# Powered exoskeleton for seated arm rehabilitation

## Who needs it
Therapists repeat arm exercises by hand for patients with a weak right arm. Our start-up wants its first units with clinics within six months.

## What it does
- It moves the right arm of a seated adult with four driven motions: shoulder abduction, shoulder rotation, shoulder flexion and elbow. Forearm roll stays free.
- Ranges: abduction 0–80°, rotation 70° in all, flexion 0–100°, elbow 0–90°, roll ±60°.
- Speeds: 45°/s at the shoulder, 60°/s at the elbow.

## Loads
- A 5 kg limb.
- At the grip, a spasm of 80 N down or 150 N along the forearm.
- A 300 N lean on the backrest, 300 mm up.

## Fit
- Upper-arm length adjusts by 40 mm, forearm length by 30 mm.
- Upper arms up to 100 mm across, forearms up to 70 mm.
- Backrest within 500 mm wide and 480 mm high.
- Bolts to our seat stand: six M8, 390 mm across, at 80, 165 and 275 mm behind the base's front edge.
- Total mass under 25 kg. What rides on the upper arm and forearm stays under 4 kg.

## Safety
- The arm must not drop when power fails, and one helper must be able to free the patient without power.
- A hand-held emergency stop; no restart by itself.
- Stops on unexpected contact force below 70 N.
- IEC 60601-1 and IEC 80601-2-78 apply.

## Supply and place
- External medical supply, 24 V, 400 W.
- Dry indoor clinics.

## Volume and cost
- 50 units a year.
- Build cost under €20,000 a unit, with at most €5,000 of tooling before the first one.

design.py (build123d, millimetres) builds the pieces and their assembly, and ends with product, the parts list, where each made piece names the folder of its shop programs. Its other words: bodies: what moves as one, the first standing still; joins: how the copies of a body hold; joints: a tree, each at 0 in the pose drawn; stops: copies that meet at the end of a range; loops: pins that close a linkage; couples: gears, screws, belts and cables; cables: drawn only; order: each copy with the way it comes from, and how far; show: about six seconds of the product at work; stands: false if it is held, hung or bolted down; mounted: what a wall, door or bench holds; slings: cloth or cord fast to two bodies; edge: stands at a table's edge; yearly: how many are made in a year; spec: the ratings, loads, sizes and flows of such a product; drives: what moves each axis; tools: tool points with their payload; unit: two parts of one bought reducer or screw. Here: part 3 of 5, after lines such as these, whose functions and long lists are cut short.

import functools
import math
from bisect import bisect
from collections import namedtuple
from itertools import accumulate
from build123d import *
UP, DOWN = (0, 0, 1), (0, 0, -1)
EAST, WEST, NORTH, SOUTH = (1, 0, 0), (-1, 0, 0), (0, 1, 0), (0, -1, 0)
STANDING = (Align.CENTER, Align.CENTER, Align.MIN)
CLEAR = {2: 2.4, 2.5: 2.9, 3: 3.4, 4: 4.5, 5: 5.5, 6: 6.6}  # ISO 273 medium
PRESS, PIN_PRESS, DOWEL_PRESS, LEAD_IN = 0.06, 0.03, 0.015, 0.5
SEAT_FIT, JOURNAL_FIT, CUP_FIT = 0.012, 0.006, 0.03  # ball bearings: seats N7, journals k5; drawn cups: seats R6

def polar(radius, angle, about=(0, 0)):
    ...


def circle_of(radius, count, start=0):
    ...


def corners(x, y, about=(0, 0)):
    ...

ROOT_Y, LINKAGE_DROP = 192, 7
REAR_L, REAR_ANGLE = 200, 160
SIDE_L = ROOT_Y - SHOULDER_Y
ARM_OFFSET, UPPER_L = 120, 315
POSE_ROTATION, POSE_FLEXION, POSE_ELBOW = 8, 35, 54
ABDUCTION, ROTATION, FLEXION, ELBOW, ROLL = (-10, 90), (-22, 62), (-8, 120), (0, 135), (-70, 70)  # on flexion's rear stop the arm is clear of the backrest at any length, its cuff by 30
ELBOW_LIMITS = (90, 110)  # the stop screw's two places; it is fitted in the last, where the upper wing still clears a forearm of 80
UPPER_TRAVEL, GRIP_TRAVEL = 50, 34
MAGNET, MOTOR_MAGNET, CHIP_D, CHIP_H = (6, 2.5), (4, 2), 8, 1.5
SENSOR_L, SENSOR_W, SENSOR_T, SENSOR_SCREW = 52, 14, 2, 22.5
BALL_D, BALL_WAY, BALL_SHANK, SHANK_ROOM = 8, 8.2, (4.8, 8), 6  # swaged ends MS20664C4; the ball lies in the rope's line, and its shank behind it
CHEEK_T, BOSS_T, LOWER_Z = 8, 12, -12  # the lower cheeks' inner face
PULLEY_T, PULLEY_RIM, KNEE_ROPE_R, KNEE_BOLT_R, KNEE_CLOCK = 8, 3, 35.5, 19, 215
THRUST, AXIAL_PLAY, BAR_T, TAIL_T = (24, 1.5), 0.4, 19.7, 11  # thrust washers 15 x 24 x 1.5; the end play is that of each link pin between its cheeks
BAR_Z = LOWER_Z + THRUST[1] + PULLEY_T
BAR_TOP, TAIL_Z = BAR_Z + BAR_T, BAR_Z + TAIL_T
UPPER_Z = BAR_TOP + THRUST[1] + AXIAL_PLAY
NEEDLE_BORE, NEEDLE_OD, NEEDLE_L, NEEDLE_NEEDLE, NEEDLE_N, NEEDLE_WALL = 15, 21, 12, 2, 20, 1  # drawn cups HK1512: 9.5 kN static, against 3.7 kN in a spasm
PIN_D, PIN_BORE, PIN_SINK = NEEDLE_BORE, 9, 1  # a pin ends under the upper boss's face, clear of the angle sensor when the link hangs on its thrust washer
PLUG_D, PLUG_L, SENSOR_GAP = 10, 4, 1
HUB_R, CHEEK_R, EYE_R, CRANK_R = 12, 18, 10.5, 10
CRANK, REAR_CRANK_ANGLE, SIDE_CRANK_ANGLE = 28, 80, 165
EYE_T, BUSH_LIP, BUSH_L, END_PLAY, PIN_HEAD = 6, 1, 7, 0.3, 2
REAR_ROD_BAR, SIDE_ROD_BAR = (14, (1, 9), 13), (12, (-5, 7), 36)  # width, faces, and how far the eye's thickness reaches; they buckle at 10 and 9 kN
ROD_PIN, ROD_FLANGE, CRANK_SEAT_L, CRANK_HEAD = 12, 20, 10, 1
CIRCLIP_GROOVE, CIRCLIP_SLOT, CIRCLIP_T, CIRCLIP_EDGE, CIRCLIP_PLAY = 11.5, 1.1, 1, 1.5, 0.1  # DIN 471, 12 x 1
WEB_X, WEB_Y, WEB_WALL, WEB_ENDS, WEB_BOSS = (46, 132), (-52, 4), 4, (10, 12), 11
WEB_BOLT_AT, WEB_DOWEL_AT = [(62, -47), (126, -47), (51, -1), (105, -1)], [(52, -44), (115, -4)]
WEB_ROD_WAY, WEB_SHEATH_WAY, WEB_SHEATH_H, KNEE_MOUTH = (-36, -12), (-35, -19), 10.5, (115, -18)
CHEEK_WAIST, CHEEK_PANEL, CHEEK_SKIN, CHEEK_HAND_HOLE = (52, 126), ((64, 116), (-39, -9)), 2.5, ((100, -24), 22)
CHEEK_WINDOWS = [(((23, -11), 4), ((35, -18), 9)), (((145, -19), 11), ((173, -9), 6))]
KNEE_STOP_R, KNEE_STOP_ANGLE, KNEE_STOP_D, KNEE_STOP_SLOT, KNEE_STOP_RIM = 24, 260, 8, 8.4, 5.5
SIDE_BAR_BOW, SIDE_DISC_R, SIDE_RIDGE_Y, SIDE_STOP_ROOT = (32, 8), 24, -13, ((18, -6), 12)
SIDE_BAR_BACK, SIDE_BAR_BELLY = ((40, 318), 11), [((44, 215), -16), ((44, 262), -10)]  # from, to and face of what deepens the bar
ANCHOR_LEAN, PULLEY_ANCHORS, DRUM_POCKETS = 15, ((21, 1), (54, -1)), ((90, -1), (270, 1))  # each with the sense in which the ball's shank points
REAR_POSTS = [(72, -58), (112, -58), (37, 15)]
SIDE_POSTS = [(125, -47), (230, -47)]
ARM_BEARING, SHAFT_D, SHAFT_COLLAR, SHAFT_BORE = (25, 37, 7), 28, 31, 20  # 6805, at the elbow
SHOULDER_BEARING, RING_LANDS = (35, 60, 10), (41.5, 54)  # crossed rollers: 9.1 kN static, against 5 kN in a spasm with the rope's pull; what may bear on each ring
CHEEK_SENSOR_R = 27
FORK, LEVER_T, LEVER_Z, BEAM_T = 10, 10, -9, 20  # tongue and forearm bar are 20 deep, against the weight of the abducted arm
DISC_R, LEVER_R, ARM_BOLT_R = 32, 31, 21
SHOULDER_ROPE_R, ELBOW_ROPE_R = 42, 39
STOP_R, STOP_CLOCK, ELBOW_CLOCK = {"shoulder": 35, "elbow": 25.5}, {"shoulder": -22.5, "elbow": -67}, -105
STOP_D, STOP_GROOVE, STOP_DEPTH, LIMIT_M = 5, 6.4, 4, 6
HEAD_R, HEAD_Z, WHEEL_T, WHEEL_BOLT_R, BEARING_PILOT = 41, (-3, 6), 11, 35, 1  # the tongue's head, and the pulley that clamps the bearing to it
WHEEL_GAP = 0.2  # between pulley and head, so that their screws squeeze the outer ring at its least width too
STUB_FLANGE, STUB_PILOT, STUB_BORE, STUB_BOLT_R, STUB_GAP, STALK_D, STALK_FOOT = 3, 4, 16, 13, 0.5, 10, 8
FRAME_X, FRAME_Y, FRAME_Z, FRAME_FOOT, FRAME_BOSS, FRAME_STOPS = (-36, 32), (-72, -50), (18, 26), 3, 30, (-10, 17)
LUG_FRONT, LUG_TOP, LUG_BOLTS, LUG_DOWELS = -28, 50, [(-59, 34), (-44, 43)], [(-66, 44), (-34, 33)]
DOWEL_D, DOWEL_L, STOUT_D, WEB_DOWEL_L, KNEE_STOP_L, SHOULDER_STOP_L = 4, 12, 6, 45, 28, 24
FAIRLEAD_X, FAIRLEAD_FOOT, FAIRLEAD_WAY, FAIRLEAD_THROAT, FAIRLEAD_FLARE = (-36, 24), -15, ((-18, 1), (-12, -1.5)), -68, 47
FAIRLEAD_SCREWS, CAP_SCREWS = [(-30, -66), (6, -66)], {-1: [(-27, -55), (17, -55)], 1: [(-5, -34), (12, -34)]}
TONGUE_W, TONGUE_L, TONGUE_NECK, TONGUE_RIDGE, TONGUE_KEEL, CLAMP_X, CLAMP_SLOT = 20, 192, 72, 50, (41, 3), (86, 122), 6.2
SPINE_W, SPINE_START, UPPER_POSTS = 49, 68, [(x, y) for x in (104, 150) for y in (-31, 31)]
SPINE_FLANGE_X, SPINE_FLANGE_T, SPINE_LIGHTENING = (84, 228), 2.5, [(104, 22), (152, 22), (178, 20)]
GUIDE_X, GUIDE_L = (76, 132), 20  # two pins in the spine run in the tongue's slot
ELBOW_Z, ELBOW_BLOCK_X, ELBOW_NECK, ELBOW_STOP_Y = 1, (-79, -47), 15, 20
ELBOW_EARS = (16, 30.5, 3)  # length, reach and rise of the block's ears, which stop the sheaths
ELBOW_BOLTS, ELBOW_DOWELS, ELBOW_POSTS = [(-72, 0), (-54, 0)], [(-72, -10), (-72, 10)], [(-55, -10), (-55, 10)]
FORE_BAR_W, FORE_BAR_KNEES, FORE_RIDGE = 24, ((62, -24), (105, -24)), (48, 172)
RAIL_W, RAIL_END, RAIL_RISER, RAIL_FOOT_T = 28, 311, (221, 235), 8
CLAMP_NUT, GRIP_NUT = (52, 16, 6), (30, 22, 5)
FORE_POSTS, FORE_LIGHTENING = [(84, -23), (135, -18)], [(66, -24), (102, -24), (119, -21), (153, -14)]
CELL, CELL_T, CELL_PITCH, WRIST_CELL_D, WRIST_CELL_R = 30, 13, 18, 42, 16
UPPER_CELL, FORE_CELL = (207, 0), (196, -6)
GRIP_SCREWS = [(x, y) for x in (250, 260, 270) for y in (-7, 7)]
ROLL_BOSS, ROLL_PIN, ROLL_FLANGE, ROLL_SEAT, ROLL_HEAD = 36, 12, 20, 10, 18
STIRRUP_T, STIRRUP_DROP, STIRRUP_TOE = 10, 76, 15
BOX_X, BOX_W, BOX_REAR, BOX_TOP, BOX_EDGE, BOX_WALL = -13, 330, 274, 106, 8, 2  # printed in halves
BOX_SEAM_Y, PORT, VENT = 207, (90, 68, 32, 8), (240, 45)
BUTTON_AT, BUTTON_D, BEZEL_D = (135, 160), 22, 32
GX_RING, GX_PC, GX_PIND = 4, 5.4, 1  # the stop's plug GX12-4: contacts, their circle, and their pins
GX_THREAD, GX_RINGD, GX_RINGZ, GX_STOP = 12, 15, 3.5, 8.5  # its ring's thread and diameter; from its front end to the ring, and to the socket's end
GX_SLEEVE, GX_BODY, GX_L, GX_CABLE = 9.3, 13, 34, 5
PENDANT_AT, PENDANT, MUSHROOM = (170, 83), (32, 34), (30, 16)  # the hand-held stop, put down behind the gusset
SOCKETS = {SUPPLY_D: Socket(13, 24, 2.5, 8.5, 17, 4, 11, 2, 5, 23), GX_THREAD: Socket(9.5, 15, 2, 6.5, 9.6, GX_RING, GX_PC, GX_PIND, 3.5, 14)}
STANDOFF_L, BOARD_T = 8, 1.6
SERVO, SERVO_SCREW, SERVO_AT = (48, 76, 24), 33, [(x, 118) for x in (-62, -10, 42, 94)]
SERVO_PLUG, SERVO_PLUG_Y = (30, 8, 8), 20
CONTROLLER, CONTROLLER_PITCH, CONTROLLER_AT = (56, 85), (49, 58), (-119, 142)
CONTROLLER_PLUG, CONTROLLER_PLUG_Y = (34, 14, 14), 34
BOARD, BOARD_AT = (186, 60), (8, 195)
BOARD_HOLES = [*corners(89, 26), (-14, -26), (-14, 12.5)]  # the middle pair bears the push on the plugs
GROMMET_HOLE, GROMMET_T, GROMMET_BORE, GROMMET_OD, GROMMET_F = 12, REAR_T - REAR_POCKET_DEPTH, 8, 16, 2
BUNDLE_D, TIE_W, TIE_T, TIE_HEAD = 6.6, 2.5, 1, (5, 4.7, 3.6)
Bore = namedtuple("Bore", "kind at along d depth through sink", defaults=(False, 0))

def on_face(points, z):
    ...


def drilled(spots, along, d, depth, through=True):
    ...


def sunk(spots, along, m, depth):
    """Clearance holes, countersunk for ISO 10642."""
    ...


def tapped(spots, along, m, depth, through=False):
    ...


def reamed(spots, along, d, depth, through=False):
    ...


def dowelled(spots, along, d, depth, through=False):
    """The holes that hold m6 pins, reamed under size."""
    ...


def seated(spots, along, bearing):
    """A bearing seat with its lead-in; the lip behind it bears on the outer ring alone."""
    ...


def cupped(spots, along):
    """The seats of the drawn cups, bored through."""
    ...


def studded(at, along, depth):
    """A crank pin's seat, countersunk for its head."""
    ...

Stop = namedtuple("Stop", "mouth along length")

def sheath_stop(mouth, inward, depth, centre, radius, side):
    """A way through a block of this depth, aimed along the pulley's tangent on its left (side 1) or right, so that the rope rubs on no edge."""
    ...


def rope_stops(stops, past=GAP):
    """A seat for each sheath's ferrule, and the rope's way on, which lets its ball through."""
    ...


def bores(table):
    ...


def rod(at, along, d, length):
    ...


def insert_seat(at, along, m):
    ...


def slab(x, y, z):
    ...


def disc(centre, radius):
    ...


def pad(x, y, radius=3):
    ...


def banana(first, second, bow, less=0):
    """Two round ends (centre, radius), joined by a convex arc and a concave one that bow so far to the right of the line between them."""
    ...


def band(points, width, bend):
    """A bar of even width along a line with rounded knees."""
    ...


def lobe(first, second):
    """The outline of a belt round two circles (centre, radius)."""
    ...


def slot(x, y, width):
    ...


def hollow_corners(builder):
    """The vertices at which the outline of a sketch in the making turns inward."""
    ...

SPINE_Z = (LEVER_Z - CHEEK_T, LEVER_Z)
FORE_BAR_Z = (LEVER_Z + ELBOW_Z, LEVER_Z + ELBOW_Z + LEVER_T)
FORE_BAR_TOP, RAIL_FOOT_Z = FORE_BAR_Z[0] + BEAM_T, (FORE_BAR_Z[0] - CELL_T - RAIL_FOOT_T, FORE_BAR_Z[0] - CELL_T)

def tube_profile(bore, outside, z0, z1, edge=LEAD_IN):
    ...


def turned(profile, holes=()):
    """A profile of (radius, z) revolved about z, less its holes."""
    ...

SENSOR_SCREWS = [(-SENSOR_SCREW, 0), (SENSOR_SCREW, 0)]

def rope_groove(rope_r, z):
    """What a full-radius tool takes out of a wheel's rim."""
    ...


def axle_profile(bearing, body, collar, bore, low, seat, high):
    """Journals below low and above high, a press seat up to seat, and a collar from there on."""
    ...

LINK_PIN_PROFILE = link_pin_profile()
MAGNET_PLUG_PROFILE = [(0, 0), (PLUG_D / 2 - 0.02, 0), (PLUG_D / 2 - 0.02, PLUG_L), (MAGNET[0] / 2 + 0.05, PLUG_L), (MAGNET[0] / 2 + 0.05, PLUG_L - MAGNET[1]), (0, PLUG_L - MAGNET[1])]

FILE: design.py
ARM_SHAFT_PROFILE = axle_profile(ARM_BEARING, SHAFT_D, SHAFT_COLLAR, SHAFT_BORE, -FORK, FORK - 1, FORK)


def make_magnet_plug():
    """Keeps the magnet clear of the steel pin."""
    return turned(MAGNET_PLUG_PROFILE)


PIN_SPACER_PROFILE = tube_profile(PIN_D + 0.2, THRUST[0], 0, PULLEY_T)


def make_pin_spacer():
    return turned(PIN_SPACER_PROFILE)


def make_link_pin():
    return turned(LINK_PIN_PROFILE)


def make_arm_shaft():
    return turned(ARM_SHAFT_PROFILE)


def headed_profile(seat, seat_l, journal, journal_l, head, corner):
    """A pin that is pressed in up to its shoulder, at z = 0; the journal is f7 for a composite bush."""
    grip, run, under = (seat + PIN_PRESS) / 2, (journal - 0.02) / 2, journal_l + END_PLAY
    return [(0, -seat_l), (grip - LEAD_IN, -seat_l), (grip, LEAD_IN - seat_l), (grip, 0), (run, 0), (run, under - corner), (run + corner, under), (head / 2, under), (head / 2, under + PIN_HEAD - LEAD_IN), (head / 2 - LEAD_IN, under + PIN_HEAD), (0, under + PIN_HEAD)]

def crank_pin_profile():
    """Pressed in from behind up to its cone head; z = 0 is the face on which the rod lies, and a circlip keeps the rod on."""
    grip, run, groove = (ROD_PIN + PIN_PRESS) / 2, (ROD_PIN - 0.02) / 2, CIRCLIP_Z + CIRCLIP_SLOT
    back, end = -CRANK_SEAT_L - CRANK_HEAD, groove + CIRCLIP_EDGE
    shank = [(grip + CRANK_HEAD - 0.2, back + 0.2), (grip, -CRANK_SEAT_L), (grip, -LEAD_IN), (run, 0), (run, CIRCLIP_Z)]
    return [(0, back), (shank[0][0], back), *shank, (CIRCLIP_GROOVE / 2, CIRCLIP_Z), (CIRCLIP_GROOVE / 2, groove), (run, groove), (run, end - LEAD_IN), (run - LEAD_IN, end), (0, end)]


CIRCLIP_Z = BUSH_L + CIRCLIP_PLAY
CRANK_PIN_PROFILE = crank_pin_profile()
ROLL_PIN_PROFILE = headed_profile(ROLL_SEAT, STIRRUP_T, ROLL_PIN, 2 * BUSH_L, ROLL_HEAD, LEAD_IN)


def make_crank_pin():
    return turned(CRANK_PIN_PROFILE)


def make_roll_pin():
    return turned(ROLL_PIN_PROFILE)


def plate(outline, z, holes):
    """A flat piece between two heights, less its holes."""
    with BuildPart() as piece:
        with BuildSketch(Plane.XY.offset(z[0])):
            add(outline)
        extrude(amount=z[1] - z[0])
        add(bores(holes), mode=Mode.SUBTRACT)
    return piece.part


def blended(shapes, radius=5):
    """Overlapping outlines as one, with its hollow corners rounded."""
    with BuildSketch() as outline:
        for shape in shapes:
            add(shape if shape.faces()[0].normal_at().Z > 0 else -shape.faces()[0])
        if hollows := hollow_corners(outline):
            fillet(hollows, radius)
    return outline.sketch


def link_cheek(outline, bosses, side, holes, pockets=()):
    """A lower (side -1) or upper cheek: flat inside, with bosses and pockets on its outer face."""
    inner = UPPER_Z if side > 0 else LOWER_Z
    with BuildPart() as cheek:
        for shape, height in ((outline, CHEEK_T), *[(boss, BOSS_T) for boss in bosses]):
            extrude(Plane.XY.offset(inner) * shape, height, dir=(0, 0, side))
        for shape in pockets:
            extrude(Plane.XY.offset(inner + side * CHEEK_SKIN) * shape, CHEEK_T, dir=(0, 0, side), mode=Mode.SUBTRACT)
        add(bores(holes), mode=Mode.SUBTRACT)
    return cheek.part


LOWER_CHEEK_Z, UPPER_CHEEK_Z = (LOWER_Z - CHEEK_T, LOWER_Z), (UPPER_Z, UPPER_Z + CHEEK_T)
LOWER_BOSS_Z, UPPER_BOSS_Z = LOWER_Z - BOSS_T, UPPER_Z + BOSS_T
REAR_PIVOTS = [(0, 0), (REAR_L, 0)]
KNEE_CRANK_AT = polar(CRANK, SIDE_CRANK_ANGLE - REAR_ANGLE, (REAR_L, 0))
REAR_LOWER_HOLES = (
    cupped(on_face(REAR_PIVOTS, LOWER_BOSS_Z), UP)
    + sunk(on_face(WEB_BOLT_AT, LOWER_CHEEK_Z[0]), UP, 5, CHEEK_T)
    + reamed(on_face(WEB_DOWEL_AT, LOWER_CHEEK_Z[0]), UP, STOUT_D, CHEEK_T, True)
    + drilled(on_face(REAR_POSTS, LOWER_CHEEK_Z[0]), UP, CLEAR[3], CHEEK_T)
)
REAR_UPPER_HOLES = (
    cupped(on_face(REAR_PIVOTS, UPPER_BOSS_Z), DOWN)
    + sunk(on_face(WEB_BOLT_AT, UPPER_CHEEK_Z[1]), DOWN, 5, CHEEK_T)
    + reamed(on_face(WEB_DOWEL_AT, UPPER_CHEEK_Z[1]), DOWN, STOUT_D, CHEEK_T, True)
    + studded((*KNEE_CRANK_AT, UPPER_BOSS_Z), DOWN, BOSS_T)
    + tapped(on_face(SENSOR_SCREWS, UPPER_BOSS_Z), DOWN, 3, BOSS_T, True)
)


def rear_cheek_outline(shapes, openings=()):
    """Two arms from the web's box to the pivots, each a triangle of bars."""
    radius = (WEB_Y[1] - WEB_Y[0]) / 2
    near, far = [((x, WEB_Y[0] + radius), radius) for x in CHEEK_WAIST]
    with BuildSketch() as outline:
        add(blended([lobe((REAR_PIVOTS[0], CHEEK_R), near), lobe(near, far), lobe(far, (REAR_PIVOTS[1], CHEEK_R)), *shapes], 3))
        for opening in (*[lobe(*window) for window in CHEEK_WINDOWS], *openings):
            add(opening, mode=Mode.SUBTRACT)
    return outline.sketch


def knee_stop_slot(more=0):
    """The knee's stop pin meets its ends at the ends of the rotation."""
    spare = math.degrees((KNEE_STOP_SLOT - KNEE_STOP_D) / 2 / KNEE_STOP_R)
    a, b = [KNEE_STOP_ANGLE - 90 - REAR_ANGLE + POSE_ROTATION - t for t in (ROTATION[1] - spare, ROTATION[0] + spare)]
    with BuildSketch() as way:
        SlotArc(Edge.make_three_point_arc(*[polar(KNEE_STOP_R, t, REAR_PIVOTS[1]) for t in (a, (a + b) / 2, b)]), KNEE_STOP_SLOT + 2 * more)
    return way.sketch


def rear_lower_outline():
    lugs = [lobe(((x, y / 2), 7), ((x, y), 5)) for x, y in REAR_POSTS[:2]] + [lobe(((30, 0), 7), (REAR_POSTS[2], 5))]
    return rear_cheek_outline([*lugs, knee_stop_slot(KNEE_STOP_RIM)], [disc(CHEEK_HAND_HOLE[0], CHEEK_HAND_HOLE[1] / 2)])


def rear_lower_bosses():
    return [disc(at, CHEEK_R - 2) for at in REAR_PIVOTS]


def rear_upper_bosses(less=1):
    eye = (REAR_PIVOTS[0], CHEEK_R - less)
    root = blended([lobe(eye, (at, SENSOR_W / 2 - less)) for at in SENSOR_SCREWS])
    return [root, lobe((REAR_PIVOTS[1], CHEEK_R - less), (KNEE_CRANK_AT, CRANK_R + 0.5 - less))]


def rear_upper_outline():
    return rear_cheek_outline(rear_upper_bosses(0))


def cheek_panel():
    return pad(*CHEEK_PANEL, 7)


def make_rear_cheek_lower():
    with BuildPart() as cheek:
        add(link_cheek(rear_lower_outline(), rear_lower_bosses(), -1, REAR_LOWER_HOLES, [cheek_panel()]))
        extrude(Plane.XY.offset(LOWER_Z) * knee_stop_slot(), BOSS_T, dir=DOWN, mode=Mode.SUBTRACT)
    return cheek.part


def make_rear_cheek_upper():
    return link_cheek(rear_upper_outline(), rear_upper_bosses(), 1, REAR_UPPER_HOLES, [cheek_panel()])


KNEE_ROPE_Z, WEB_ROOM_X = BAR_Z - PULLEY_T / 2, (WEB_X[0] + WEB_ENDS[0], WEB_X[1] - WEB_ENDS[1])
KNEE_STOPS = [
    Stop(Vector(WEB_ROOM_X[1], -KNEE_ROPE_R, KNEE_ROPE_Z), Vector(EAST), WEB_ENDS[1]),
    sheath_stop((*KNEE_MOUTH, KNEE_ROPE_Z), EAST, WEB_ENDS[1], REAR_PIVOTS[1], KNEE_ROPE_R, 1),
]
WEB_HOLES = (
    [b for z, along in ((LOWER_Z, UP), (UPPER_Z, DOWN)) for b in tapped(on_face(WEB_BOLT_AT, z), along, 5, 10)]
    + dowelled(on_face(WEB_DOWEL_AT, UPPER_Z), DOWN, STOUT_D, UPPER_Z - LOWER_Z, True)
    + [b for mouth, along, length in KNEE_STOPS for b in drilled([tuple(mouth + along * length)], tuple(-along), BALL_WAY, length)]
)


def square_to_rope(depth, x, y):
    """The ends, at this x and at this y, of a face that stands square to the inner rope, so far past its sheath's end."""
    mouth, along, _ = KNEE_STOPS[1]
    at = mouth + along * depth
    return (x, at.Y - (x - at.X) * along.X / along.Y), (at.X - (y - at.Y) * along.Y / along.X, y)


def web_outline():
    (near, far), (outer, inner) = WEB_X, WEB_Y
    with BuildSketch() as outline:
        Polygon((near, outer), (far, outer), *square_to_rope(KNEE_STOPS[1].length, far, inner), (near, inner), align=None)
        fillet(outline.vertices(), 3)
    return outline.sketch


def web_room():
    """Thin side walls, with bosses for the bolts and dowels; the ferrules of the rotation's sheaths bear on the end wall."""
    (near, far), (outer, inner), bolt = WEB_ROOM_X, WEB_Y, WEB_BOLT_AT[0][0]
    end, boss = square_to_rope(0, far, inner - WEB_BOSS)
    outer_wall = [(near, outer + WEB_BOSS), (bolt + 4, outer + WEB_BOSS), (bolt + 11, outer + WEB_WALL), (far, outer + WEB_WALL)]
    inner_wall = [(boss[0] - 6, boss[1]), (boss[0] - 13, inner - WEB_WALL), (near + 7, inner - WEB_WALL), (near, inner - WEB_BOSS)]
    with BuildSketch() as room:
        Polygon(*outer_wall, end, boss, *inner_wall, align=None)
        fillet(room.vertices(), 5.2)
    return room.sketch


def web_ways():
    """Outline and faces of the notches for the rear rod and for the sheaths."""
    return [(pad((WEB_X[0] - 8, WEB_X[1] + 8), WEB_ROD_WAY, 6), (TAIL_Z, UPPER_Z)), (pad((WEB_X[0] - 8, WEB_ROOM_X[0] + 8), WEB_SHEATH_WAY, 6), (LOWER_Z, LOWER_Z + WEB_SHEATH_H))]


def make_rear_web():
    """With the cheeks it makes a closed box, which carries the arm's weight in torsion."""
    with BuildPart() as web:
        add(plate(web_outline(), (LOWER_Z, UPPER_Z), WEB_HOLES))
        for outline, (low, high) in ((web_room(), (LOWER_Z, UPPER_Z)), *web_ways()):
            extrude(Plane.XY.offset(low) * outline, high - low, dir=UP, mode=Mode.SUBTRACT)
    return web.part


SIDE_TAIL_AT, KNEE_STOP_AT = polar(CRANK, REAR_CRANK_ANGLE + 90), polar(KNEE_STOP_R, KNEE_STOP_ANGLE)
KNEE_BOLTS = circle_of(KNEE_BOLT_R, 4, KNEE_CLOCK)
SIDE_BAR_BORES = (
    reamed(on_face([(0, 0), (SIDE_L, 0)], BAR_Z), UP, PIN_D, BAR_T, True)
    + studded((*SIDE_TAIL_AT, BAR_Z), UP, TAIL_T)
    + dowelled([(*KNEE_STOP_AT, BAR_Z)], UP, KNEE_STOP_D, TAIL_T, True)
    + tapped(on_face(KNEE_BOLTS, BAR_Z), UP, 4, 7.2)
    + drilled(on_face(SIDE_POSTS, BAR_Z), UP, CLEAR[3], TAIL_T)
)


def side_beam(x=(-99, 499), y=(-99, 99)):
    with BuildSketch() as beam:
        add(banana(((0, 0), HUB_R), ((SIDE_L, 0), HUB_R), SIDE_BAR_BOW))
        add(pad(x, y), mode=Mode.INTERSECT)
    return beam.sketch


def side_bar_outline():
    hub, stop = ((0, 0), SIDE_DISC_R), (KNEE_STOP_AT, KNEE_STOP_D)
    lugs = [lobe(((x, -16), 7), ((x, y), 5)) for x, y in SIDE_POSTS]
    return blended([side_beam(), lobe(hub, (SIDE_TAIL_AT, CRANK_R)), lobe(hub, stop), lobe(SIDE_STOP_ROOT, stop), *lugs], 9.5)


def side_bar_steps():
    """Outline and face of what stands above the bar's plate, highest first, and of what hangs under it, lowest first."""
    eyes = [disc(polar(CRANK, SIDE_CRANK_ANGLE + 90 + turn - POSE_ROTATION, (x, 0)), EYE_R + 1.5) for x, turn in zip((SIDE_L, 0), ROTATION)]
    (start, end), back = SIDE_BAR_BACK
    ends = [pad(x, (-99, SIDE_RIDGE_Y), 9.5) for x in ((-99, start), (end, 499))]
    above = [(side_beam(y=(SIDE_RIDGE_Y, 99)) - eyes, BAR_TOP), (side_beam() - eyes - ends, back)]
    return above, [(side_beam(x), z) for x, z in SIDE_BAR_BELLY]


def make_side_bar():
    """Deepest where the arm bends it most; the side rod runs beside its ridge."""
    above, below = side_bar_steps()
    with BuildPart() as bar:
        for outline, face in ((side_bar_outline(), TAIL_Z), *above, *below):
            extrude(Plane.XY.offset(BAR_Z) * outline, face - BAR_Z, dir=UP)
        add(bores(SIDE_BAR_BORES), mode=Mode.SUBTRACT)
    return bar.part


EYE_Z = (BUSH_LIP, BUSH_LIP + EYE_T)


def rod_holes(length, bar):
    z, along = (EYE_Z[1], DOWN) if bar[1][1] > EYE_Z[1] else (EYE_Z[0], UP)
    return reamed(on_face([(0, 0), (length, 0)], z), along, ROD_PIN + 2 * BUSH_LIP, EYE_T, True)


def rod_outline(length, bar):
    return blended([pad((0, length), (-bar[0] / 2, bar[0] / 2), 1), disc((0, 0), EYE_R), disc((length, 0), EYE_R)], 8)


def link_rod(length, bar):
    width, faces, reach = bar
    with BuildPart() as link:
        add(plate(rod_outline(length, bar), EYE_Z, rod_holes(length, bar)))
        add(plate(rod_outline(length, bar), faces, rod_holes(length, bar)) & slab((reach, length - reach), (-width, width), faces))
    return link.part


def make_rear_rod():
    return link_rod(REAR_L, REAR_ROD_BAR)


def make_side_rod():
    return link_rod(SIDE_L, SIDE_ROD_BAR)


def pulley_profile(rope_r, thickness, bore):
    """bore: the inside, from the top down."""
    rim, low = rope_r + PULLEY_RIM, bore[-1][1]
    return [(rim - LEAD_IN, low), (rim, low + LEAD_IN), (rim, thickness - LEAD_IN), (rim - LEAD_IN, thickness), *bore]


def plain_bore(d):
    return [(d / 2 + PRESS, PULLEY_T), (d / 2 + PRESS, 0)]


def wheel_bore():
    """The seat of the shoulder's bearing, and the lip that clamps its outer ring."""
    seat, lip, depth = (SHOULDER_BEARING[1] - SEAT_FIT) / 2, RING_LANDS[1] / 2, SHOULDER_BEARING[2] - BEARING_PILOT
    return [(lip, WHEEL_T), (lip, depth), (seat, depth), (seat, WHEEL_GAP + LEAD_IN), (seat + LEAD_IN, WHEEL_GAP)]


STOP_AT = {joint: polar(STOP_R[joint], STOP_CLOCK[joint]) for joint in STOP_R}
PULLEYS = {"knee": (KNEE_ROPE_R, PULLEY_T, plain_bore(PIN_D)), "shoulder": (SHOULDER_ROPE_R, WHEEL_T, wheel_bore()), "elbow": (ELBOW_ROPE_R, PULLEY_T, plain_bore(SHAFT_D))}
PULLEY_BOLTS = {"knee": circle_of(KNEE_BOLT_R, 4), "shoulder": circle_of(WHEEL_BOLT_R, 6, STOP_CLOCK["shoulder"] + 30), "elbow": circle_of(ARM_BOLT_R, 4)}


def pulley_holes(joint):
    if joint == "shoulder":
        return tapped(on_face(PULLEY_BOLTS[joint], WHEEL_T), DOWN, 4, WHEEL_T, True) + dowelled([(*STOP_AT[joint], WHEEL_T)], DOWN, STOP_D, WHEEL_T, True)
    stop = reamed([(*polar(KNEE_STOP_R, KNEE_CLOCK + 90 - KNEE_STOP_ANGLE), PULLEY_T)], DOWN, KNEE_STOP_D, PULLEY_T, True)
    return sunk(on_face(PULLEY_BOLTS[joint], PULLEY_T), DOWN, 4, PULLEY_T) + stop * (joint == "knee")


def anchor_notch(rope_r):
    """Both ropes' ends drop in from the rim, shank toward shank; its walls lean, so that the pull draws each ball in."""
    seats = [polar(rope_r, angle) for angle, _ in PULLEY_ANCHORS]
    mouths = [polar(BALL_WAY, angle + sense * ANCHOR_LEAN, at) for (angle, sense), at in zip(PULLEY_ANCHORS, seats)]
    with BuildSketch() as notch:
        Polygon(seats[0], *mouths, seats[1], align=None)
        offset(amount=BALL_WAY / 2)
    return notch.sketch


def pulley(joint):
    rope_r, thickness, _ = PULLEYS[joint]
    with BuildPart() as wheel:
        add(turned(pulley_profile(*PULLEYS[joint]), pulley_holes(joint)))
        add(rope_groove(rope_r, thickness / 2), mode=Mode.SUBTRACT)
        extrude(anchor_notch(rope_r), thickness, both=True, mode=Mode.SUBTRACT)
    return wheel.part


def make_knee_pulley():
    return pulley("knee")


def make_shoulder_pulley():
    return pulley("shoulder")


def make_elbow_pulley():
    return pulley("elbow")


# Shoulder: the fork on the side link's front pin, and the frame that carries the arm
FRONT_PIN = polar(REAR_L, REAR_ANGLE - POSE_ROTATION)  # from the shoulder's centre, turned with the arm


def on_fork(y, z):
    """From the arm's y and z to the plane of the front pin's cheeks."""
    return -FRONT_PIN[0] - ARM_OFFSET - z, -FRONT_PIN[1] - y


FORK_BOLTS, FORK_DOWELS = [[on_fork(*at) for at in row] for row in (LUG_BOLTS, LUG_DOWELS)]
FORK_CRANK_AT = polar(CRANK, SIDE_CRANK_ANGLE - POSE_ROTATION)
FORK_LOWER_HOLES = cupped([(0, 0, LOWER_BOSS_Z)], UP) + sunk(on_face(FORK_BOLTS, LOWER_CHEEK_Z[0]), UP, 5, CHEEK_T) + reamed(on_face(FORK_DOWELS, LOWER_CHEEK_Z[0]), UP, STOUT_D, CHEEK_T, True)
FORK_UPPER_HOLES = (
    cupped([(0, 0, UPPER_BOSS_Z)], DOWN)
    + sunk(on_face(FORK_BOLTS, UPPER_CHEEK_Z[1]), DOWN, 5, CHEEK_T)
    + reamed(on_face(FORK_DOWELS, UPPER_CHEEK_Z[1]), DOWN, STOUT_D, CHEEK_T, True)
    + studded((*FORK_CRANK_AT, UPPER_BOSS_Z), DOWN, BOSS_T)
)


def fork_boss(crank, less=1):
    eye = ((0, 0), CHEEK_R - 1 - less)
    return lobe(eye, (FORK_CRANK_AT, CRANK_R + 0.5 - less)) if crank else disc(*eye)


def fork_outline(crank):
    (x0, y0), (x1, y1) = on_fork(LUG_FRONT, LUG_TOP), on_fork(FRAME_Y[0], FRAME_Z[1] + 0.5)
    shapes = [lobe(((0, 0), CHEEK_R), (((x0 + x1) / 2, y1 - 8), 11)), pad((x0, x1), (y0, y1))]
    return blended(shapes + [fork_boss(True, 0)] * crank, 4)


def make_fork_cheek_lower():
    return link_cheek(fork_outline(False), [fork_boss(False)], -1, FORK_LOWER_HOLES)


def make_fork_cheek_upper():
    return link_cheek(fork_outline(True), [fork_boss(True)], 1, FORK_UPPER_HOLES)


BEARING_Z = (HEAD_Z[1] - BEARING_PILOT, HEAD_Z[1] - BEARING_PILOT + SHOULDER_BEARING[2])
STUB_TOP, STUB_BOLTS = BEARING_Z[1] + STUB_PILOT, circle_of(STUB_BOLT_R, 6, 30)
LUG_X = (LINKAGE_DROP - UPPER_Z, LINKAGE_DROP - LOWER_Z)
SHOULDER_STOPS = [sheath_stop((x, FRAME_Y[0], HEAD_Z[1] + WHEEL_T / 2), NORTH, FRAME_Y[1] - FRAME_Y[0], (0, 0), SHOULDER_ROPE_R, side) for x, side in zip(FRAME_STOPS, (1, -1))]
SHOULDER_FRAME_HOLES = (
    [Bore("seat", (0, 0, BEARING_Z[1]), UP, SHOULDER_BEARING[0], STUB_PILOT + STUB_GAP, False, SHOULDER_BEARING[0] + 2 * LEAD_IN)]
    + drilled([(0, 0, BEARING_Z[1])], UP, STALK_D + 3, FRAME_BOSS - BEARING_Z[1])
    + sunk(on_face(STUB_BOLTS, FRAME_BOSS), DOWN, 4, FRAME_BOSS - STUB_TOP)
    + tapped(on_face(SENSOR_SCREWS, FRAME_BOSS), DOWN, 3, 7)
    + tapped(on_face(CAP_SCREWS[1], LUG_TOP), DOWN, 3, 6)
    + tapped(on_face(FAIRLEAD_SCREWS, FRAME_FOOT), UP, 3, 8)
    + rope_stops(SHOULDER_STOPS, 3)
    + [b for x, along in zip(LUG_X, (EAST, WEST)) for b in tapped([(x, *at) for at in LUG_BOLTS], along, 5, 10)]
    + dowelled([(LUG_X[1], *at) for at in LUG_DOWELS], WEST, STOUT_D, LUG_X[1] - LUG_X[0], True)  # both cheeks sit on the same two pins, which keeps their cups in line
)


def shoulder_outline():
    return blended([disc((0, 0), HEAD_R), pad(FRAME_X, (FRAME_Y[0], 0))], 8)


def frame_lug():
    return pad(LUG_X, (FRAME_Y[0], LUG_FRONT))


def frame_boss():
    """It leads the bearing's moment into the lug."""
    return blended([disc((0, 0), CHEEK_SENSOR_R), pad(LUG_X, (FRAME_Y[0], 0))], 3.5)


def make_shoulder_frame():
    with BuildPart() as frame:
        for outline, face in ((pad(FRAME_X, FRAME_Y), FRAME_FOOT), (disc((0, 0), RING_LANDS[0] / 2), BEARING_Z[1]), (shoulder_outline(), FRAME_Z[1]), (frame_boss(), FRAME_BOSS), (frame_lug(), LUG_TOP)):
            extrude(Plane.XY.offset(FRAME_Z[0]) * outline, face - FRAME_Z[0], dir=UP)
        extrude(Plane.XY.offset(FRAME_Z[0]) * stop_groove("shoulder", FLEXION), STOP_DEPTH, dir=UP, mode=Mode.SUBTRACT)
        add(bores(SHOULDER_FRAME_HOLES), mode=Mode.SUBTRACT)
    return frame.part


def stop_groove(joint, travel, centre=(0, 0)):
    """The stop pin runs in it, and meets its ends within a degree past the travel."""
    a, b = [STOP_CLOCK[joint] + t for t in (travel[0] + 0.6, travel[1] - 0.6)]
    with BuildSketch() as groove:
        SlotArc(Edge.make_three_point_arc(*[polar(STOP_R[joint], t, centre) for t in (a, (a + b) / 2, b)]), STOP_GROOVE)
    return groove.sketch


def stub_profile():
    """Its flange draws the bearing's inner ring against the frame, in which its end is piloted."""
    bore, flange, journal, pilot = STUB_BORE / 2, RING_LANDS[0] / 2, (SHOULDER_BEARING[0] + JOURNAL_FIT) / 2, SHOULDER_BEARING[0] / 2 - 0.015
    low, high = BEARING_Z
    return [(bore, low - STUB_FLANGE), (flange, low - STUB_FLANGE), (flange, low), (journal, low), (journal, high - LEAD_IN), (pilot, high), (pilot, STUB_TOP - LEAD_IN), (pilot - LEAD_IN, STUB_TOP), (bore, STUB_TOP)]


STUB_PROFILE, STUB_HOLES = stub_profile(), tapped(on_face(STUB_BOLTS, STUB_TOP), DOWN, 4, 11)
HEAD_FLOOR, STALK_TOP = BEARING_Z[0] - STUB_FLANGE - 1, FRAME_BOSS - CHIP_H - SENSOR_GAP


def make_shoulder_stub():
    return turned(STUB_PROFILE, STUB_HOLES)


def stalk_profile():
    """Pressed into the tongue, it holds the magnet up through the stub, under the angle sensor."""
    foot, stem, pocket, low = (STALK_FOOT + PIN_PRESS) / 2, STALK_D / 2, MAGNET[0] / 2 + 0.05, HEAD_Z[0]
    return [(0, low), (foot - LEAD_IN, low), (foot, low + LEAD_IN), (foot, HEAD_FLOOR), (stem, HEAD_FLOOR), (stem, STALK_TOP), (pocket, STALK_TOP), (pocket, STALK_TOP - MAGNET[1]), (0, STALK_TOP - MAGNET[1])]


STALK_PROFILE = stalk_profile()


def make_magnet_stalk():
    return turned(STALK_PROFILE)


def make_sheath_fairlead():
    """A bell mouth of nylon: it aims the elbow's sheaths at the flexion axis, and bends them no tighter than their least radius. Their ferrules pass through."""
    (left, right), (low, high) = FAIRLEAD_WAY
    with BuildPart() as fairlead:
        extrude(Plane.XY.offset(FAIRLEAD_FOOT) * pad(FAIRLEAD_X, FRAME_Y), FRAME_FOOT - FAIRLEAD_FOOT, dir=UP)
        with BuildSketch(Plane.XY.offset(low)):
            add(pad((left - 8, right + 8), (FRAME_Y[0] - 4, FRAME_Y[1] + 4)))
            with Locations((left - FAIRLEAD_FLARE, FAIRLEAD_THROAT), (right + FAIRLEAD_FLARE, FAIRLEAD_THROAT)):
                Circle(FAIRLEAD_FLARE, mode=Mode.SUBTRACT)
        extrude(amount=high - low, mode=Mode.SUBTRACT)
        add([rod(at, DOWN, CLEAR[3], FRAME_FOOT - FAIRLEAD_FOOT) for at in on_face(FAIRLEAD_SCREWS, FRAME_FOOT)], mode=Mode.SUBTRACT)
        for at in on_face(CAP_SCREWS[-1], FAIRLEAD_FOOT):
            add(insert_seat(at, UP, 3), mode=Mode.SUBTRACT)
    return fairlead.part


# Upper arm and forearm
TONGUE_HOLES = (
    [Bore("seat", (0, 0, HEAD_Z[1]), DOWN, SHOULDER_BEARING[1] + 0.02, BEARING_PILOT, False, SHOULDER_BEARING[1] + 2 * LEAD_IN)]
    + reamed([(0, 0, HEAD_FLOOR)], DOWN, STALK_FOOT, HEAD_FLOOR - HEAD_Z[0], True)
    + sunk(on_face(PULLEY_BOLTS["shoulder"], HEAD_Z[0]), UP, 4, HEAD_Z[1] - HEAD_Z[0])
    + reamed([(*STOP_AT["shoulder"], HEAD_Z[1])], DOWN, STOP_D, HEAD_Z[1] - HEAD_Z[0], True)  # the stop pin also keys the pulley
)
TONGUE_SLOT, TONGUE_TOP = (GUIDE_X[0], GUIDE_X[1] + UPPER_TRAVEL), LEVER_Z + BEAM_T


def tongue_bar(start):
    return pad((start, TONGUE_L), (-TONGUE_W / 2, TONGUE_W / 2), 4)


def tongue_outline():
    return blended([lobe(((0, 0), HEAD_R), ((TONGUE_NECK, 0), TONGUE_W / 2 - 2)), tongue_bar(0)], 14)


def tongue_keel():
    """Under the head the bar runs out in a wedge, which parts the two sheaths."""
    (tip, nose), half = TONGUE_KEEL, TONGUE_W / 2
    with BuildSketch() as keel:
        Polygon((tip, -nose), (SPINE_START, -half), (TONGUE_L, -half), (TONGUE_L, half), (SPINE_START, half), (tip, nose), align=None)
        for ends, radius in zip(keel.vertices().group_by(Axis.X), (nose, 40, 4)):
            fillet([keel.vertices().sort_by_distance(v)[0] for v in ends], radius)
    return keel.sketch


def make_tongue():
    with BuildPart() as tongue:
        for outline, face in ((tongue_outline(), HEAD_Z[1]), (tongue_bar(TONGUE_RIDGE), TONGUE_TOP), (tongue_keel(), LEVER_Z)):
            extrude(Plane.XY.offset(HEAD_Z[0]) * outline, face - HEAD_Z[0], dir=UP)
        add(rod((0, 0, HEAD_FLOOR), UP, RING_LANDS[1], BEAM_T), mode=Mode.SUBTRACT)
        add(bores(TONGUE_HOLES), mode=Mode.SUBTRACT)
        extrude(slot(TONGUE_SLOT, 0, CLAMP_SLOT), BEAM_T, both=True, mode=Mode.SUBTRACT)
    return tongue.part


def at_elbow(points):
    return [(UPPER_L + x, y) for x, y in points]


def cell_screws(cell):
    return corners(CELL_PITCH / 2, CELL_PITCH / 2, cell)


GUIDE_PINS, SPINE_TOP = [(x, 0) for x in GUIDE_X], SPINE_Z[0] + BEAM_T
LIMIT_LEAD = 2 * math.degrees(math.asin((STOP_D + LIMIT_M + 0.1) / 4 / STOP_R["elbow"]))
LIMIT_AT = at_elbow([polar(STOP_R["elbow"], STOP_CLOCK["elbow"] + limit + LIMIT_LEAD) for limit in ELBOW_LIMITS])
SPINE_HOLES = (
    seated([(UPPER_L, 0, LEVER_Z)], DOWN, ARM_BEARING)
    + drilled(on_face([(x, 0) for x in CLAMP_X], LEVER_Z), DOWN, CLAMP_SLOT, CHEEK_T)
    + drilled(on_face(UPPER_POSTS + at_elbow(ELBOW_POSTS), LEVER_Z), DOWN, CLEAR[3], CHEEK_T)
    + sunk(on_face(cell_screws(UPPER_CELL), LEVER_Z), DOWN, 4, CHEEK_T)
    + sunk(on_face(at_elbow(ELBOW_BOLTS), SPINE_Z[0]), UP, 5, CHEEK_T)
    + reamed(on_face(at_elbow(ELBOW_DOWELS), LEVER_Z), DOWN, DOWEL_D, CHEEK_T, True)
    + dowelled(on_face(GUIDE_PINS, LEVER_Z), DOWN, STOUT_D, CHEEK_T, True)
    + tapped(on_face(LIMIT_AT, LEVER_Z - STOP_DEPTH), DOWN, LIMIT_M, CHEEK_T - STOP_DEPTH, True)
    + [b for x, d in SPINE_LIGHTENING for b in drilled([(x, 0, LEVER_Z)], DOWN, d, CHEEK_T)]
)


def spine_outline():
    lugs = [lobe(((x, 0), 9), ((x, y), 5.5)) for x, y in UPPER_POSTS]
    channel, neck = pad((SPINE_START, UPPER_L + ELBOW_BOLTS[0][0] + 4), (-SPINE_W / 2, SPINE_W / 2), 5), pad((SPINE_START + 9, UPPER_L), (-ELBOW_NECK - 1, ELBOW_NECK + 1))
    return blended([channel, neck, disc((UPPER_L, 0), DISC_R), *lugs], 3)


def spine_flanges():
    return [pad(SPINE_FLANGE_X, sorted((side * SPINE_W / 2, side * (SPINE_W / 2 - SPINE_FLANGE_T))), 1) for side in (-1, 1)]


def make_spine():
    """A channel, in which the tongue slides with a sheath on each side."""
    with BuildPart() as spine:
        add(plate(spine_outline(), SPINE_Z, SPINE_HOLES))
        for flange in spine_flanges():
            extrude(Plane.XY.offset(LEVER_Z) * flange, SPINE_TOP - LEVER_Z, dir=UP)
        extrude(Plane.XY.offset(LEVER_Z) * stop_groove("elbow", ELBOW, (UPPER_L, 0)), STOP_DEPTH, dir=DOWN, mode=Mode.SUBTRACT)
    return spine.part


CLAMP_NUT_HOLES = tapped([(x - sum(CLAMP_X) / 2, 0, CLAMP_NUT[2]) for x in CLAMP_X], DOWN, 6, CLAMP_NUT[2], True)
GRIP_NUT_X = GRIP_SCREWS[2][0]
GRIP_NUT_HOLES = tapped([(x - GRIP_NUT_X, y, GRIP_NUT[2]) for x, y in GRIP_SCREWS], DOWN, 4, GRIP_NUT[2], True)


def nut_outline(size):
    return pad((-size[0] / 2, size[0] / 2), (-size[1] / 2, size[1] / 2))


def make_clamp_nut():
    return plate(nut_outline(CLAMP_NUT), (0, CLAMP_NUT[2]), CLAMP_NUT_HOLES)


def make_grip_nut():
    return plate(nut_outline(GRIP_NUT), (0, GRIP_NUT[2]), GRIP_NUT_HOLES)


ELBOW_STOPS = [sheath_stop((ELBOW_BLOCK_X[0], side * ELBOW_STOP_Y, LEVER_Z + LEVER_T + PULLEY_T / 2), EAST, ELBOW_EARS[0], (0, 0), ELBOW_ROPE_R, side) for side in (-1, 1)]
ELBOW_BLOCK_HOLES = (
    drilled(on_face(ELBOW_BOLTS, FORK), DOWN, CLEAR[5], 2 * FORK)
    + drilled(on_face(ELBOW_POSTS, FORK), DOWN, CLEAR[3], 2 * FORK)
    + dowelled(on_face(ELBOW_DOWELS, FORK), DOWN, DOWEL_D, 2 * FORK, True)
    + rope_stops(ELBOW_STOPS)
)


def elbow_block_outline():
    (near, far), (length, reach, _) = ELBOW_BLOCK_X, ELBOW_EARS
    return blended([pad((near, near + length), (-reach, reach), 2), pad((near + 2, far), (-ELBOW_NECK, ELBOW_NECK), 2)], 5.5)


def elbow_cheek_seat():
    return pad((ELBOW_BLOCK_X[0] - 8, ELBOW_BLOCK_X[1] + 8), (-ELBOW_NECK - 0.3, ELBOW_NECK + 0.3), 6)


def make_elbow_block():
    with BuildPart() as block:
        add(plate(elbow_block_outline(), (-FORK, FORK + ELBOW_EARS[2]), ELBOW_BLOCK_HOLES))
        extrude(Plane.XY.offset(FORK) * elbow_cheek_seat(), ELBOW_EARS[2], dir=UP, mode=Mode.SUBTRACT)
    return block.part


ELBOW_CHEEK_Z = (FORK, FORK + CHEEK_T)

ELBOW_CHEEK_HOLES = (
    seated([(0, 0, FORK)], UP, ARM_BEARING)
    + tapped(on_face(ELBOW_BOLTS, FORK), UP, 5, CHEEK_T, True)
    + drilled(on_face(ELBOW_POSTS, FORK), UP, CLEAR[3], CHEEK_T)
    + reamed(on_face(ELBOW_DOWELS, FORK), UP, DOWEL_D, CHEEK_T, True)
    + tapped(on_face(SENSOR_SCREWS, FORK), UP, 3, CHEEK_T, True)
)


def elbow_cheek_outline():
    return blended([disc((0, 0), CHEEK_SENSOR_R), pad((ELBOW_BLOCK_X[0], 0), (0.3 - ELBOW_NECK, ELBOW_NECK - 0.3))], 10)


def make_elbow_cheek():
    return plate(elbow_cheek_outline(), ELBOW_CHEEK_Z, ELBOW_CHEEK_HOLES)


WRIST_BOLTS, RAIL_BOLTS = [[polar(WRIST_CELL_R, start + k * 90, FORE_CELL) for k in range(4)] for start in (45, 0)]
FORE_BAR_HOLES = (
    [Bore("seat", (0, 0, FORE_BAR_Z[1]), DOWN, SHAFT_D, LEVER_T, True, SHAFT_D + 2 * LEAD_IN)]
    + tapped(on_face(circle_of(ARM_BOLT_R, 4, ELBOW_CLOCK), FORE_BAR_Z[1]), DOWN, 4, LEVER_T, True)
    + dowelled([(*STOP_AT["elbow"], FORE_BAR_Z[1])], DOWN, STOP_D, LEVER_T, True)
    + sunk(on_face(WRIST_BOLTS, FORE_BAR_Z[1]), DOWN, 4, LEVER_T)
    + drilled(on_face(FORE_POSTS, FORE_BAR_TOP), DOWN, CLEAR[3], BEAM_T)
    + drilled(on_face(FORE_LIGHTENING, FORE_BAR_TOP), DOWN, 13, BEAM_T)
)


def forearm_beam():
    return band([(0, 0), *FORE_BAR_KNEES, FORE_CELL], FORE_BAR_W, 50)


def forearm_bar_outline():
    return blended([forearm_beam(), disc((0, 0), LEVER_R), disc(FORE_CELL, WRIST_CELL_D / 2 + 1)], 8)


def forearm_ridge():
    """What stays at full depth, between the pulley and the sensor."""
    with BuildSketch() as ridge:
        add(forearm_bar_outline())
        add(pad(FORE_RIDGE, (-99, 99)), mode=Mode.INTERSECT)
    return ridge.sketch


def make_forearm_bar():
    with BuildPart() as bar:
        for outline, depth in ((forearm_bar_outline(), LEVER_T), (forearm_ridge(), BEAM_T)):
            extrude(Plane.XY.offset(FORE_BAR_Z[0]) * outline, depth, dir=UP)
        add(bores(FORE_BAR_HOLES), mode=Mode.SUBTRACT)
    return bar.part


RAIL_HOLES = sunk(on_face(RAIL_BOLTS, RAIL_FOOT_Z[0]), UP, 4, RAIL_FOOT_T) + tapped(on_face(cell_screws(FORE_CELL), RAIL_FOOT_Z[0]), UP, 4, RAIL_FOOT_T, True)
RAIL_SLOTS = [((GRIP_SCREWS[0][0], GRIP_SCREWS[-1][0] + GRIP_TRAVEL), y, 4.2) for x, y in GRIP_SCREWS[:2]]


def rail_foot(more=0):
    return lobe((FORE_CELL, WRIST_CELL_D / 2 + 1 + more), ((RAIL_RISER[1], 0), RAIL_W / 2 - 1 + more))


def rail_outline():
    return blended([rail_foot(), pad((FORE_CELL[0], RAIL_END), (-RAIL_W / 2, RAIL_W / 2))], 10)


def make_hand_rail():
    """Cuff and grip both sit on it, and it on the sensor alone: so every force at the hand or on the grip frame is measured."""
    with BuildPart() as rail:
        add(plate(rail_outline(), (RAIL_FOOT_Z[0], FORE_BAR_Z[1]), RAIL_HOLES))
        add([slab((0, RAIL_RISER[0]), (-99, 99), (RAIL_FOOT_Z[1], 99)), slab((RAIL_RISER[1], RAIL_END), (-99, 99), (-99, FORE_BAR_Z[0]))], mode=Mode.SUBTRACT)
        for way in RAIL_SLOTS:
            extrude(slot(*way), LEVER_T, both=True, mode=Mode.SUBTRACT)
    return rail.part


WRIST_CELL_HOLES = tapped(on_face(circle_of(WRIST_CELL_R, 8), 0), DOWN, 4, CELL_T, True)


def make_wrist_sensor():
    return plate(disc((0, 0), WRIST_CELL_D / 2), (-CELL_T, 0), WRIST_CELL_HOLES)


CELL_HOLES = tapped(on_face(cell_screws((0, 0)), 0), DOWN, 4, CELL_T, True)


def make_force_sensor():
    return plate(pad((-CELL / 2, CELL / 2), (-CELL / 2, CELL / 2)), (-CELL_T, 0), CELL_HOLES)


# Electrics
def make_power_board():
    return plate(nut_outline(BOARD), (0, BOARD_T), drilled(on_face(BOARD_HOLES, 0), UP, 3.2, BOARD_T))


def make_servo_drive():
    width, length, height = SERVO
    with BuildPart() as drive:
        add(plate(nut_outline(SERVO), (0, 3), drilled([(0, y, 0) for y in (-SERVO_SCREW, SERVO_SCREW)], UP, CLEAR[3], 3)))
        Box(width, length - 20, height, align=STANDING)
        with Locations((0, -SERVO_PLUG_Y, height), (0, SERVO_PLUG_Y, height)):
            Box(*SERVO_PLUG, align=STANDING)  # keyed plugs: motor side, supply and bus side
    return drive.part


def make_controller():
    with BuildPart() as board:
        add(plate(nut_outline(CONTROLLER), (0, BOARD_T), drilled(on_face(corners(CONTROLLER_PITCH[0] / 2, CONTROLLER_PITCH[1] / 2), 0), UP, 3.2, BOARD_T)))
        Box(26, 26, 12, align=STANDING)  # heat sink
        with Locations((0, -CONTROLLER_PLUG_Y, 0), (0, CONTROLLER_PLUG_Y, 0)):
            Box(*CONTROLLER_PLUG, align=STANDING)  # sockets
    return board.part


def make_start_button():
    """z = 0 is the panel's outer face."""
    thread, bezel = BUTTON_D / 2, BEZEL_D / 2
    return turned([(0, -30), (thread, -30), (thread, 0), (bezel, 0), (bezel, 3), (bezel - 1, 4), (bezel - 3, 4), (bezel - 3, 0), (0, 0)])


def make_start_button_cap():
    return turned([(0, 0), (BEZEL_D / 2 - 3, 0), (BEZEL_D / 2 - 3, 5), (BEZEL_D / 2 - 5, 6.5), (0, 7)])


def socket_pins(m, grow=0):
    size = SOCKETS[m]
    with BuildSketch(Plane.XY.offset(-size.back - size.cup)) as pins:
        with PolarLocations(size.pin_circle / 2, size.pins, start_angle=90 + 180 / size.pins):
            Circle(size.pin_d / 2 + grow)
    return pins.sketch


def make_socket_shell(m):
    """z = 0 is the panel's back, which lies on the flange."""
    front, flange, thick, back, mouth = SOCKETS[m][:5]
    with BuildPart() as shell:
        add(turned([(mouth / 2, -back), (m / 2, -back), (m / 2, -thick), (flange / 2, -thick), (flange / 2, 0), (m / 2, 0), (m / 2, front - 0.4), (m / 2 - 0.4, front), (mouth / 2, front)]))
        with Locations((0, mouth / 2, 0)):
            Box(2.2, 1.2, front, align=STANDING, mode=Mode.SUBTRACT)  # for the plug's key
    return shell.part


def make_socket_insert(m):
    size = SOCKETS[m]
    with BuildPart() as insert:
        add(rod((0, 0, -size.back), UP, size.mouth - 0.06, size.back + 1))
        extrude(socket_pins(m, 0.03), 40, mode=Mode.SUBTRACT)
    return insert.part


def make_socket_pins(m):
    size = SOCKETS[m]
    with BuildPart() as pins:
        extrude(socket_pins(m), size.cup + size.back + size.front - 2)
        chamfer(pins.faces().group_by(Axis.Z)[-1].edges(), 0.2 * size.pin_d)
        extrude(socket_pins(m, -0.18 * size.pin_d), size.cup - 0.5, mode=Mode.SUBTRACT)  # solder cups
    return pins.part


def make_socket_nut(m):
    with BuildPart() as nut:
        with Locations((0, 0, 2)):
            add(make_nut(m + 0.08, SOCKETS[m].nut, 2))
    return nut.part


def make_gx_body():
    back = GX_STOP + 3.7
    with BuildPart() as body:
        Cylinder(GX_SLEEVE / 2, back, align=STANDING)
        with Locations((0, 0, GX_STOP + 0.2)):  # keeps the ring on
            Cylinder(GX_SLEEVE / 2 + 0.7, 1.3, align=STANDING)
        with Locations((0, GX_SLEEVE / 2 - 0.2, 0)):  # the key
            Box(1.8, 0.9, GX_STOP, align=STANDING)
        with BuildSketch(Plane.XZ):
            Polygon((0, back), (GX_BODY / 2, back), (GX_BODY / 2, GX_L - 11), (GX_CABLE / 2 + 2, GX_L - 8), (GX_CABLE / 2 + 2, GX_L), (0, GX_L), align=None)
        revolve(axis=Axis.Z)
        with Locations((0, 0, GX_L - 3.5)):  # the cable clamp: two ears, drawn together by two screws
            Box(GX_BODY, 5, 5)
            Box(GX_BODY + 1, 1.2, 8, mode=Mode.SUBTRACT)
        with Locations(*[Location((s * (GX_BODY / 2 - 1.6), -2.5, GX_L - 3.5), (90, 0, 0)) for s in (-1, 1)]):
            Cylinder(1.5, 1.2, align=STANDING)
        with Locations(*[(s * (GX_BODY / 2 - 1.6), -3.7, GX_L - 3.5) for s in (-1, 1)]):
            Box(3, 1.2, 0.6, mode=Mode.SUBTRACT)
        Cylinder(GX_CABLE / 2, 3 * GX_L, mode=Mode.SUBTRACT)
        Cylinder(GX_SLEEVE / 2 - 0.7, back, align=STANDING, mode=Mode.SUBTRACT)
    return body.part


def make_gx_ring():
    with BuildPart() as ring:
        with BuildSketch(Plane.XY.offset(GX_RINGZ)):
            Circle(GX_RINGD / 2)
            with PolarLocations(GX_RINGD / 2, 30):  # the grip
                Rectangle(0.7, 0.8, mode=Mode.SUBTRACT)
        extrude(amount=GX_STOP + 3.6 - GX_RINGZ)
        Cylinder(GX_THREAD / 2 + 0.04, GX_STOP + 1.6, align=STANDING, mode=Mode.SUBTRACT)
        Cylinder(GX_SLEEVE / 2 + 0.1, 3 * GX_L, mode=Mode.SUBTRACT)
    return ring.part


def make_gx_insert():
    with BuildPart() as insert:
        with BuildSketch(Plane.XY.offset(0.4)):
            Circle(GX_SLEEVE / 2 - 0.73)
            with PolarLocations(GX_PC / 2, GX_RING, start_angle=90 + 180 / GX_RING):
                Circle(GX_PIND / 2 + 0.38, mode=Mode.SUBTRACT)
        extrude(amount=GX_STOP + 2)
    return insert.part


def make_gx_contacts():
    with BuildPart() as contacts:
        for size, mode, depth in ((GX_PIND / 2 + 0.35, Mode.ADD, GX_STOP + 2), (GX_PIND / 2 + 0.03, Mode.SUBTRACT, GX_STOP)):
            with BuildSketch(Plane.XY.offset(0.6)):
                with PolarLocations(GX_PC / 2, GX_RING, start_angle=90 + 180 / GX_RING):
                    Circle(size)
            extrude(amount=depth, mode=mode)
    return contacts.part


def make_stop_pendant():
    return turned(tube_profile(0, PENDANT[0], 0, PENDANT[1], 2))


def make_stop_mushroom():
    (d, high), foot = MUSHROOM, PENDANT[1]
    return turned([(0, foot), (d / 4, foot), (d / 4, foot + high / 2), (d / 2, foot + high / 2), (d / 2, foot + high - 3), (d / 3, foot + high), (0, foot + high)])


def make_grommet():
    """z = 0 is the panel's outer face."""
    with BuildPart() as grommet:
        with Locations((0, 0, GROMMET_F / 2), (0, 0, -GROMMET_T - GROMMET_F / 2)):
            Cylinder(GROMMET_OD / 2, GROMMET_F)
        fillet(grommet.edges(), 0.4 * GROMMET_F)
        with Locations((0, 0, -GROMMET_T / 2)):
            Cylinder(GROMMET_HOLE / 2, GROMMET_T)  # the groove that the panel sits in
        Hole(GROMMET_BORE / 2)
        fillet(grommet.edges().filter_by(GeomType.CIRCLE).filter_by(lambda e: abs(e.radius - GROMMET_BORE / 2) < 0.01), 0.2 * GROMMET_F)
    return grommet.part


def make_cable_tie():
    """Round a bundle that runs along y."""
    r = BUNDLE_D / 2
    with BuildPart() as tie:
        with Locations((-r - TIE_T / 2, 0, -r - TIE_HEAD[2] / 2)):
            Box(*TIE_HEAD)
            fillet(tie.edges().filter_by(Axis.Z), TIE_HEAD[0] / 5)
            fillet(tie.faces().sort_by(Axis.Z)[0].edges(), TIE_T / 3)
            Box(2 * TIE_T, TIE_W + 0.6, TIE_HEAD[2], mode=Mode.SUBTRACT)
            Box(TIE_T, TIE_W, TIE_HEAD[2])  # the tail, cut flush
        with BuildSketch(Plane.XZ):
            for radius, mode in ((r + TIE_T, Mode.ADD), (r, Mode.SUBTRACT)):
                Circle(radius, mode=mode)
                Rectangle(radius, radius, align=Align.MAX, mode=mode)
        extrude(amount=TIE_W / 2, both=True)
    return tie.part


def make_usb_socket():
    with BuildPart() as socket:
        with BuildSketch(Plane.XY.offset(-1)):
            RectangleRounded(PORT[2] - 0.4, PORT[3] - 0.4, 1.5)
        extrude(amount=-16)
        with BuildSketch(Plane.XY.offset(-BOX_WALL)):  # flange, bonded to the inside of the wall
            RectangleRounded(PORT[2] + 10, PORT[3] + 8, 2)
        extrude(amount=-1.5)
        with GridLocations(15, 0, 2, 1):
            Box(12.5, 5.1, 20, mode=Mode.SUBTRACT)
    return socket.part


# Standard parts
HEADS = {"ISO4762": {3: (5.5, 3, 2.5), 4: (7, 4, 3), 5: (8.5, 5, 4)}, "ISO7380": {3: (5.7, 1.65, 2), 4: (7.6, 2.2, 2.5), 5: (9.5, 2.75, 3), 6: (10.5, 3.3, 4)}, "ISO10642": {4: (8.96, 0, 2.5), 5: (11.2, 0, 3), 6: (13.44, 0, 4)}}


def socket_head(profile, top, key):
    with BuildPart() as screw:
        add(turned(profile))
        with BuildSketch(Plane.XY.offset(top)):
            RegularPolygon(key / 2, 6, major_radius=False)
        extrude(amount=-0.55 * key, mode=Mode.SUBTRACT)
    return screw.part


def make_screw(standard, m, length):
    across, high, key = HEADS[standard][m]
    head = {
        "ISO4762": [(m / 2, 0), (across / 2, 0), (across / 2, 0.9 * high), (0.45 * across, high)],
        "ISO7380": [(m / 2, 0), (across / 2, 0), (across / 2, 0.15 * high), (0.42 * across, 0.55 * high), (0.24 * across, high)],
        "ISO10642": [(m / 2, (m - across) / 2), (across / 2, 0)],
    }[standard]
    return socket_head([(0, -length), (0.38 * m, -length), (m / 2, 0.12 * m - length), *head, (0, high)], high, key)


def make_ring(bore, outside, z0, z1):
    with BuildPart() as ring:
        add(rod((0, 0, z0), UP, outside, z1 - z0))
        if bore:
            Hole(bore / 2)
    return ring.part


def make_needle_cup():
    with BuildPart() as cup:
        Cylinder(NEEDLE_OD / 2, NEEDLE_L)
        fillet(cup.edges().filter_by(GeomType.CIRCLE), 0.8 * NEEDLE_WALL)  # drawn and rolled over
        Cylinder(NEEDLE_OD / 2 - NEEDLE_WALL, NEEDLE_L - 2 * NEEDLE_WALL, mode=Mode.SUBTRACT)
        Cylinder(NEEDLE_BORE / 2 + 0.2 * NEEDLE_NEEDLE, NEEDLE_L, mode=Mode.SUBTRACT)  # the lips keep the cage in
    return Pos(0, 0, NEEDLE_L / 2) * cup.part


def make_needle_needles():
    middle, room = (NEEDLE_BORE + NEEDLE_NEEDLE) / 2, NEEDLE_L - 2 * NEEDLE_WALL
    with BuildPart() as needles:
        Cylinder(middle + 0.25 * NEEDLE_NEEDLE, room - 0.2)  # the cage
        Cylinder(middle - 0.2 * NEEDLE_NEEDLE, room, mode=Mode.SUBTRACT)
        with PolarLocations(middle, NEEDLE_N):
            Cylinder(NEEDLE_NEEDLE / 2 - 0.01, room - 0.4 * NEEDLE_NEEDLE - 0.6)
    return Pos(0, 0, NEEDLE_L / 2) * needles.part


def make_circlip():
    inner, lug = CIRCLIP_GROOVE / 2, 3.3
    with BuildPart() as clip:
        with BuildSketch():
            with Locations((0, 0.36)):
                Circle(inner + 1.44)
            with Locations((-lug, -inner / 2), (lug, -inner / 2)):
                Rectangle(lug, inner + lug, align=(Align.CENTER, Align.MAX))
            Circle(inner + lug, mode=Mode.INTERSECT)
            Circle(inner, mode=Mode.SUBTRACT)
            Rectangle(lug, inner + 2 * lug, align=(Align.CENTER, Align.MAX), mode=Mode.SUBTRACT)
            with Locations((-lug, -6.5), (lug, -6.5)):
                Circle(0.85, mode=Mode.SUBTRACT)  # for the pliers
        extrude(amount=CIRCLIP_T)
    return clip.part
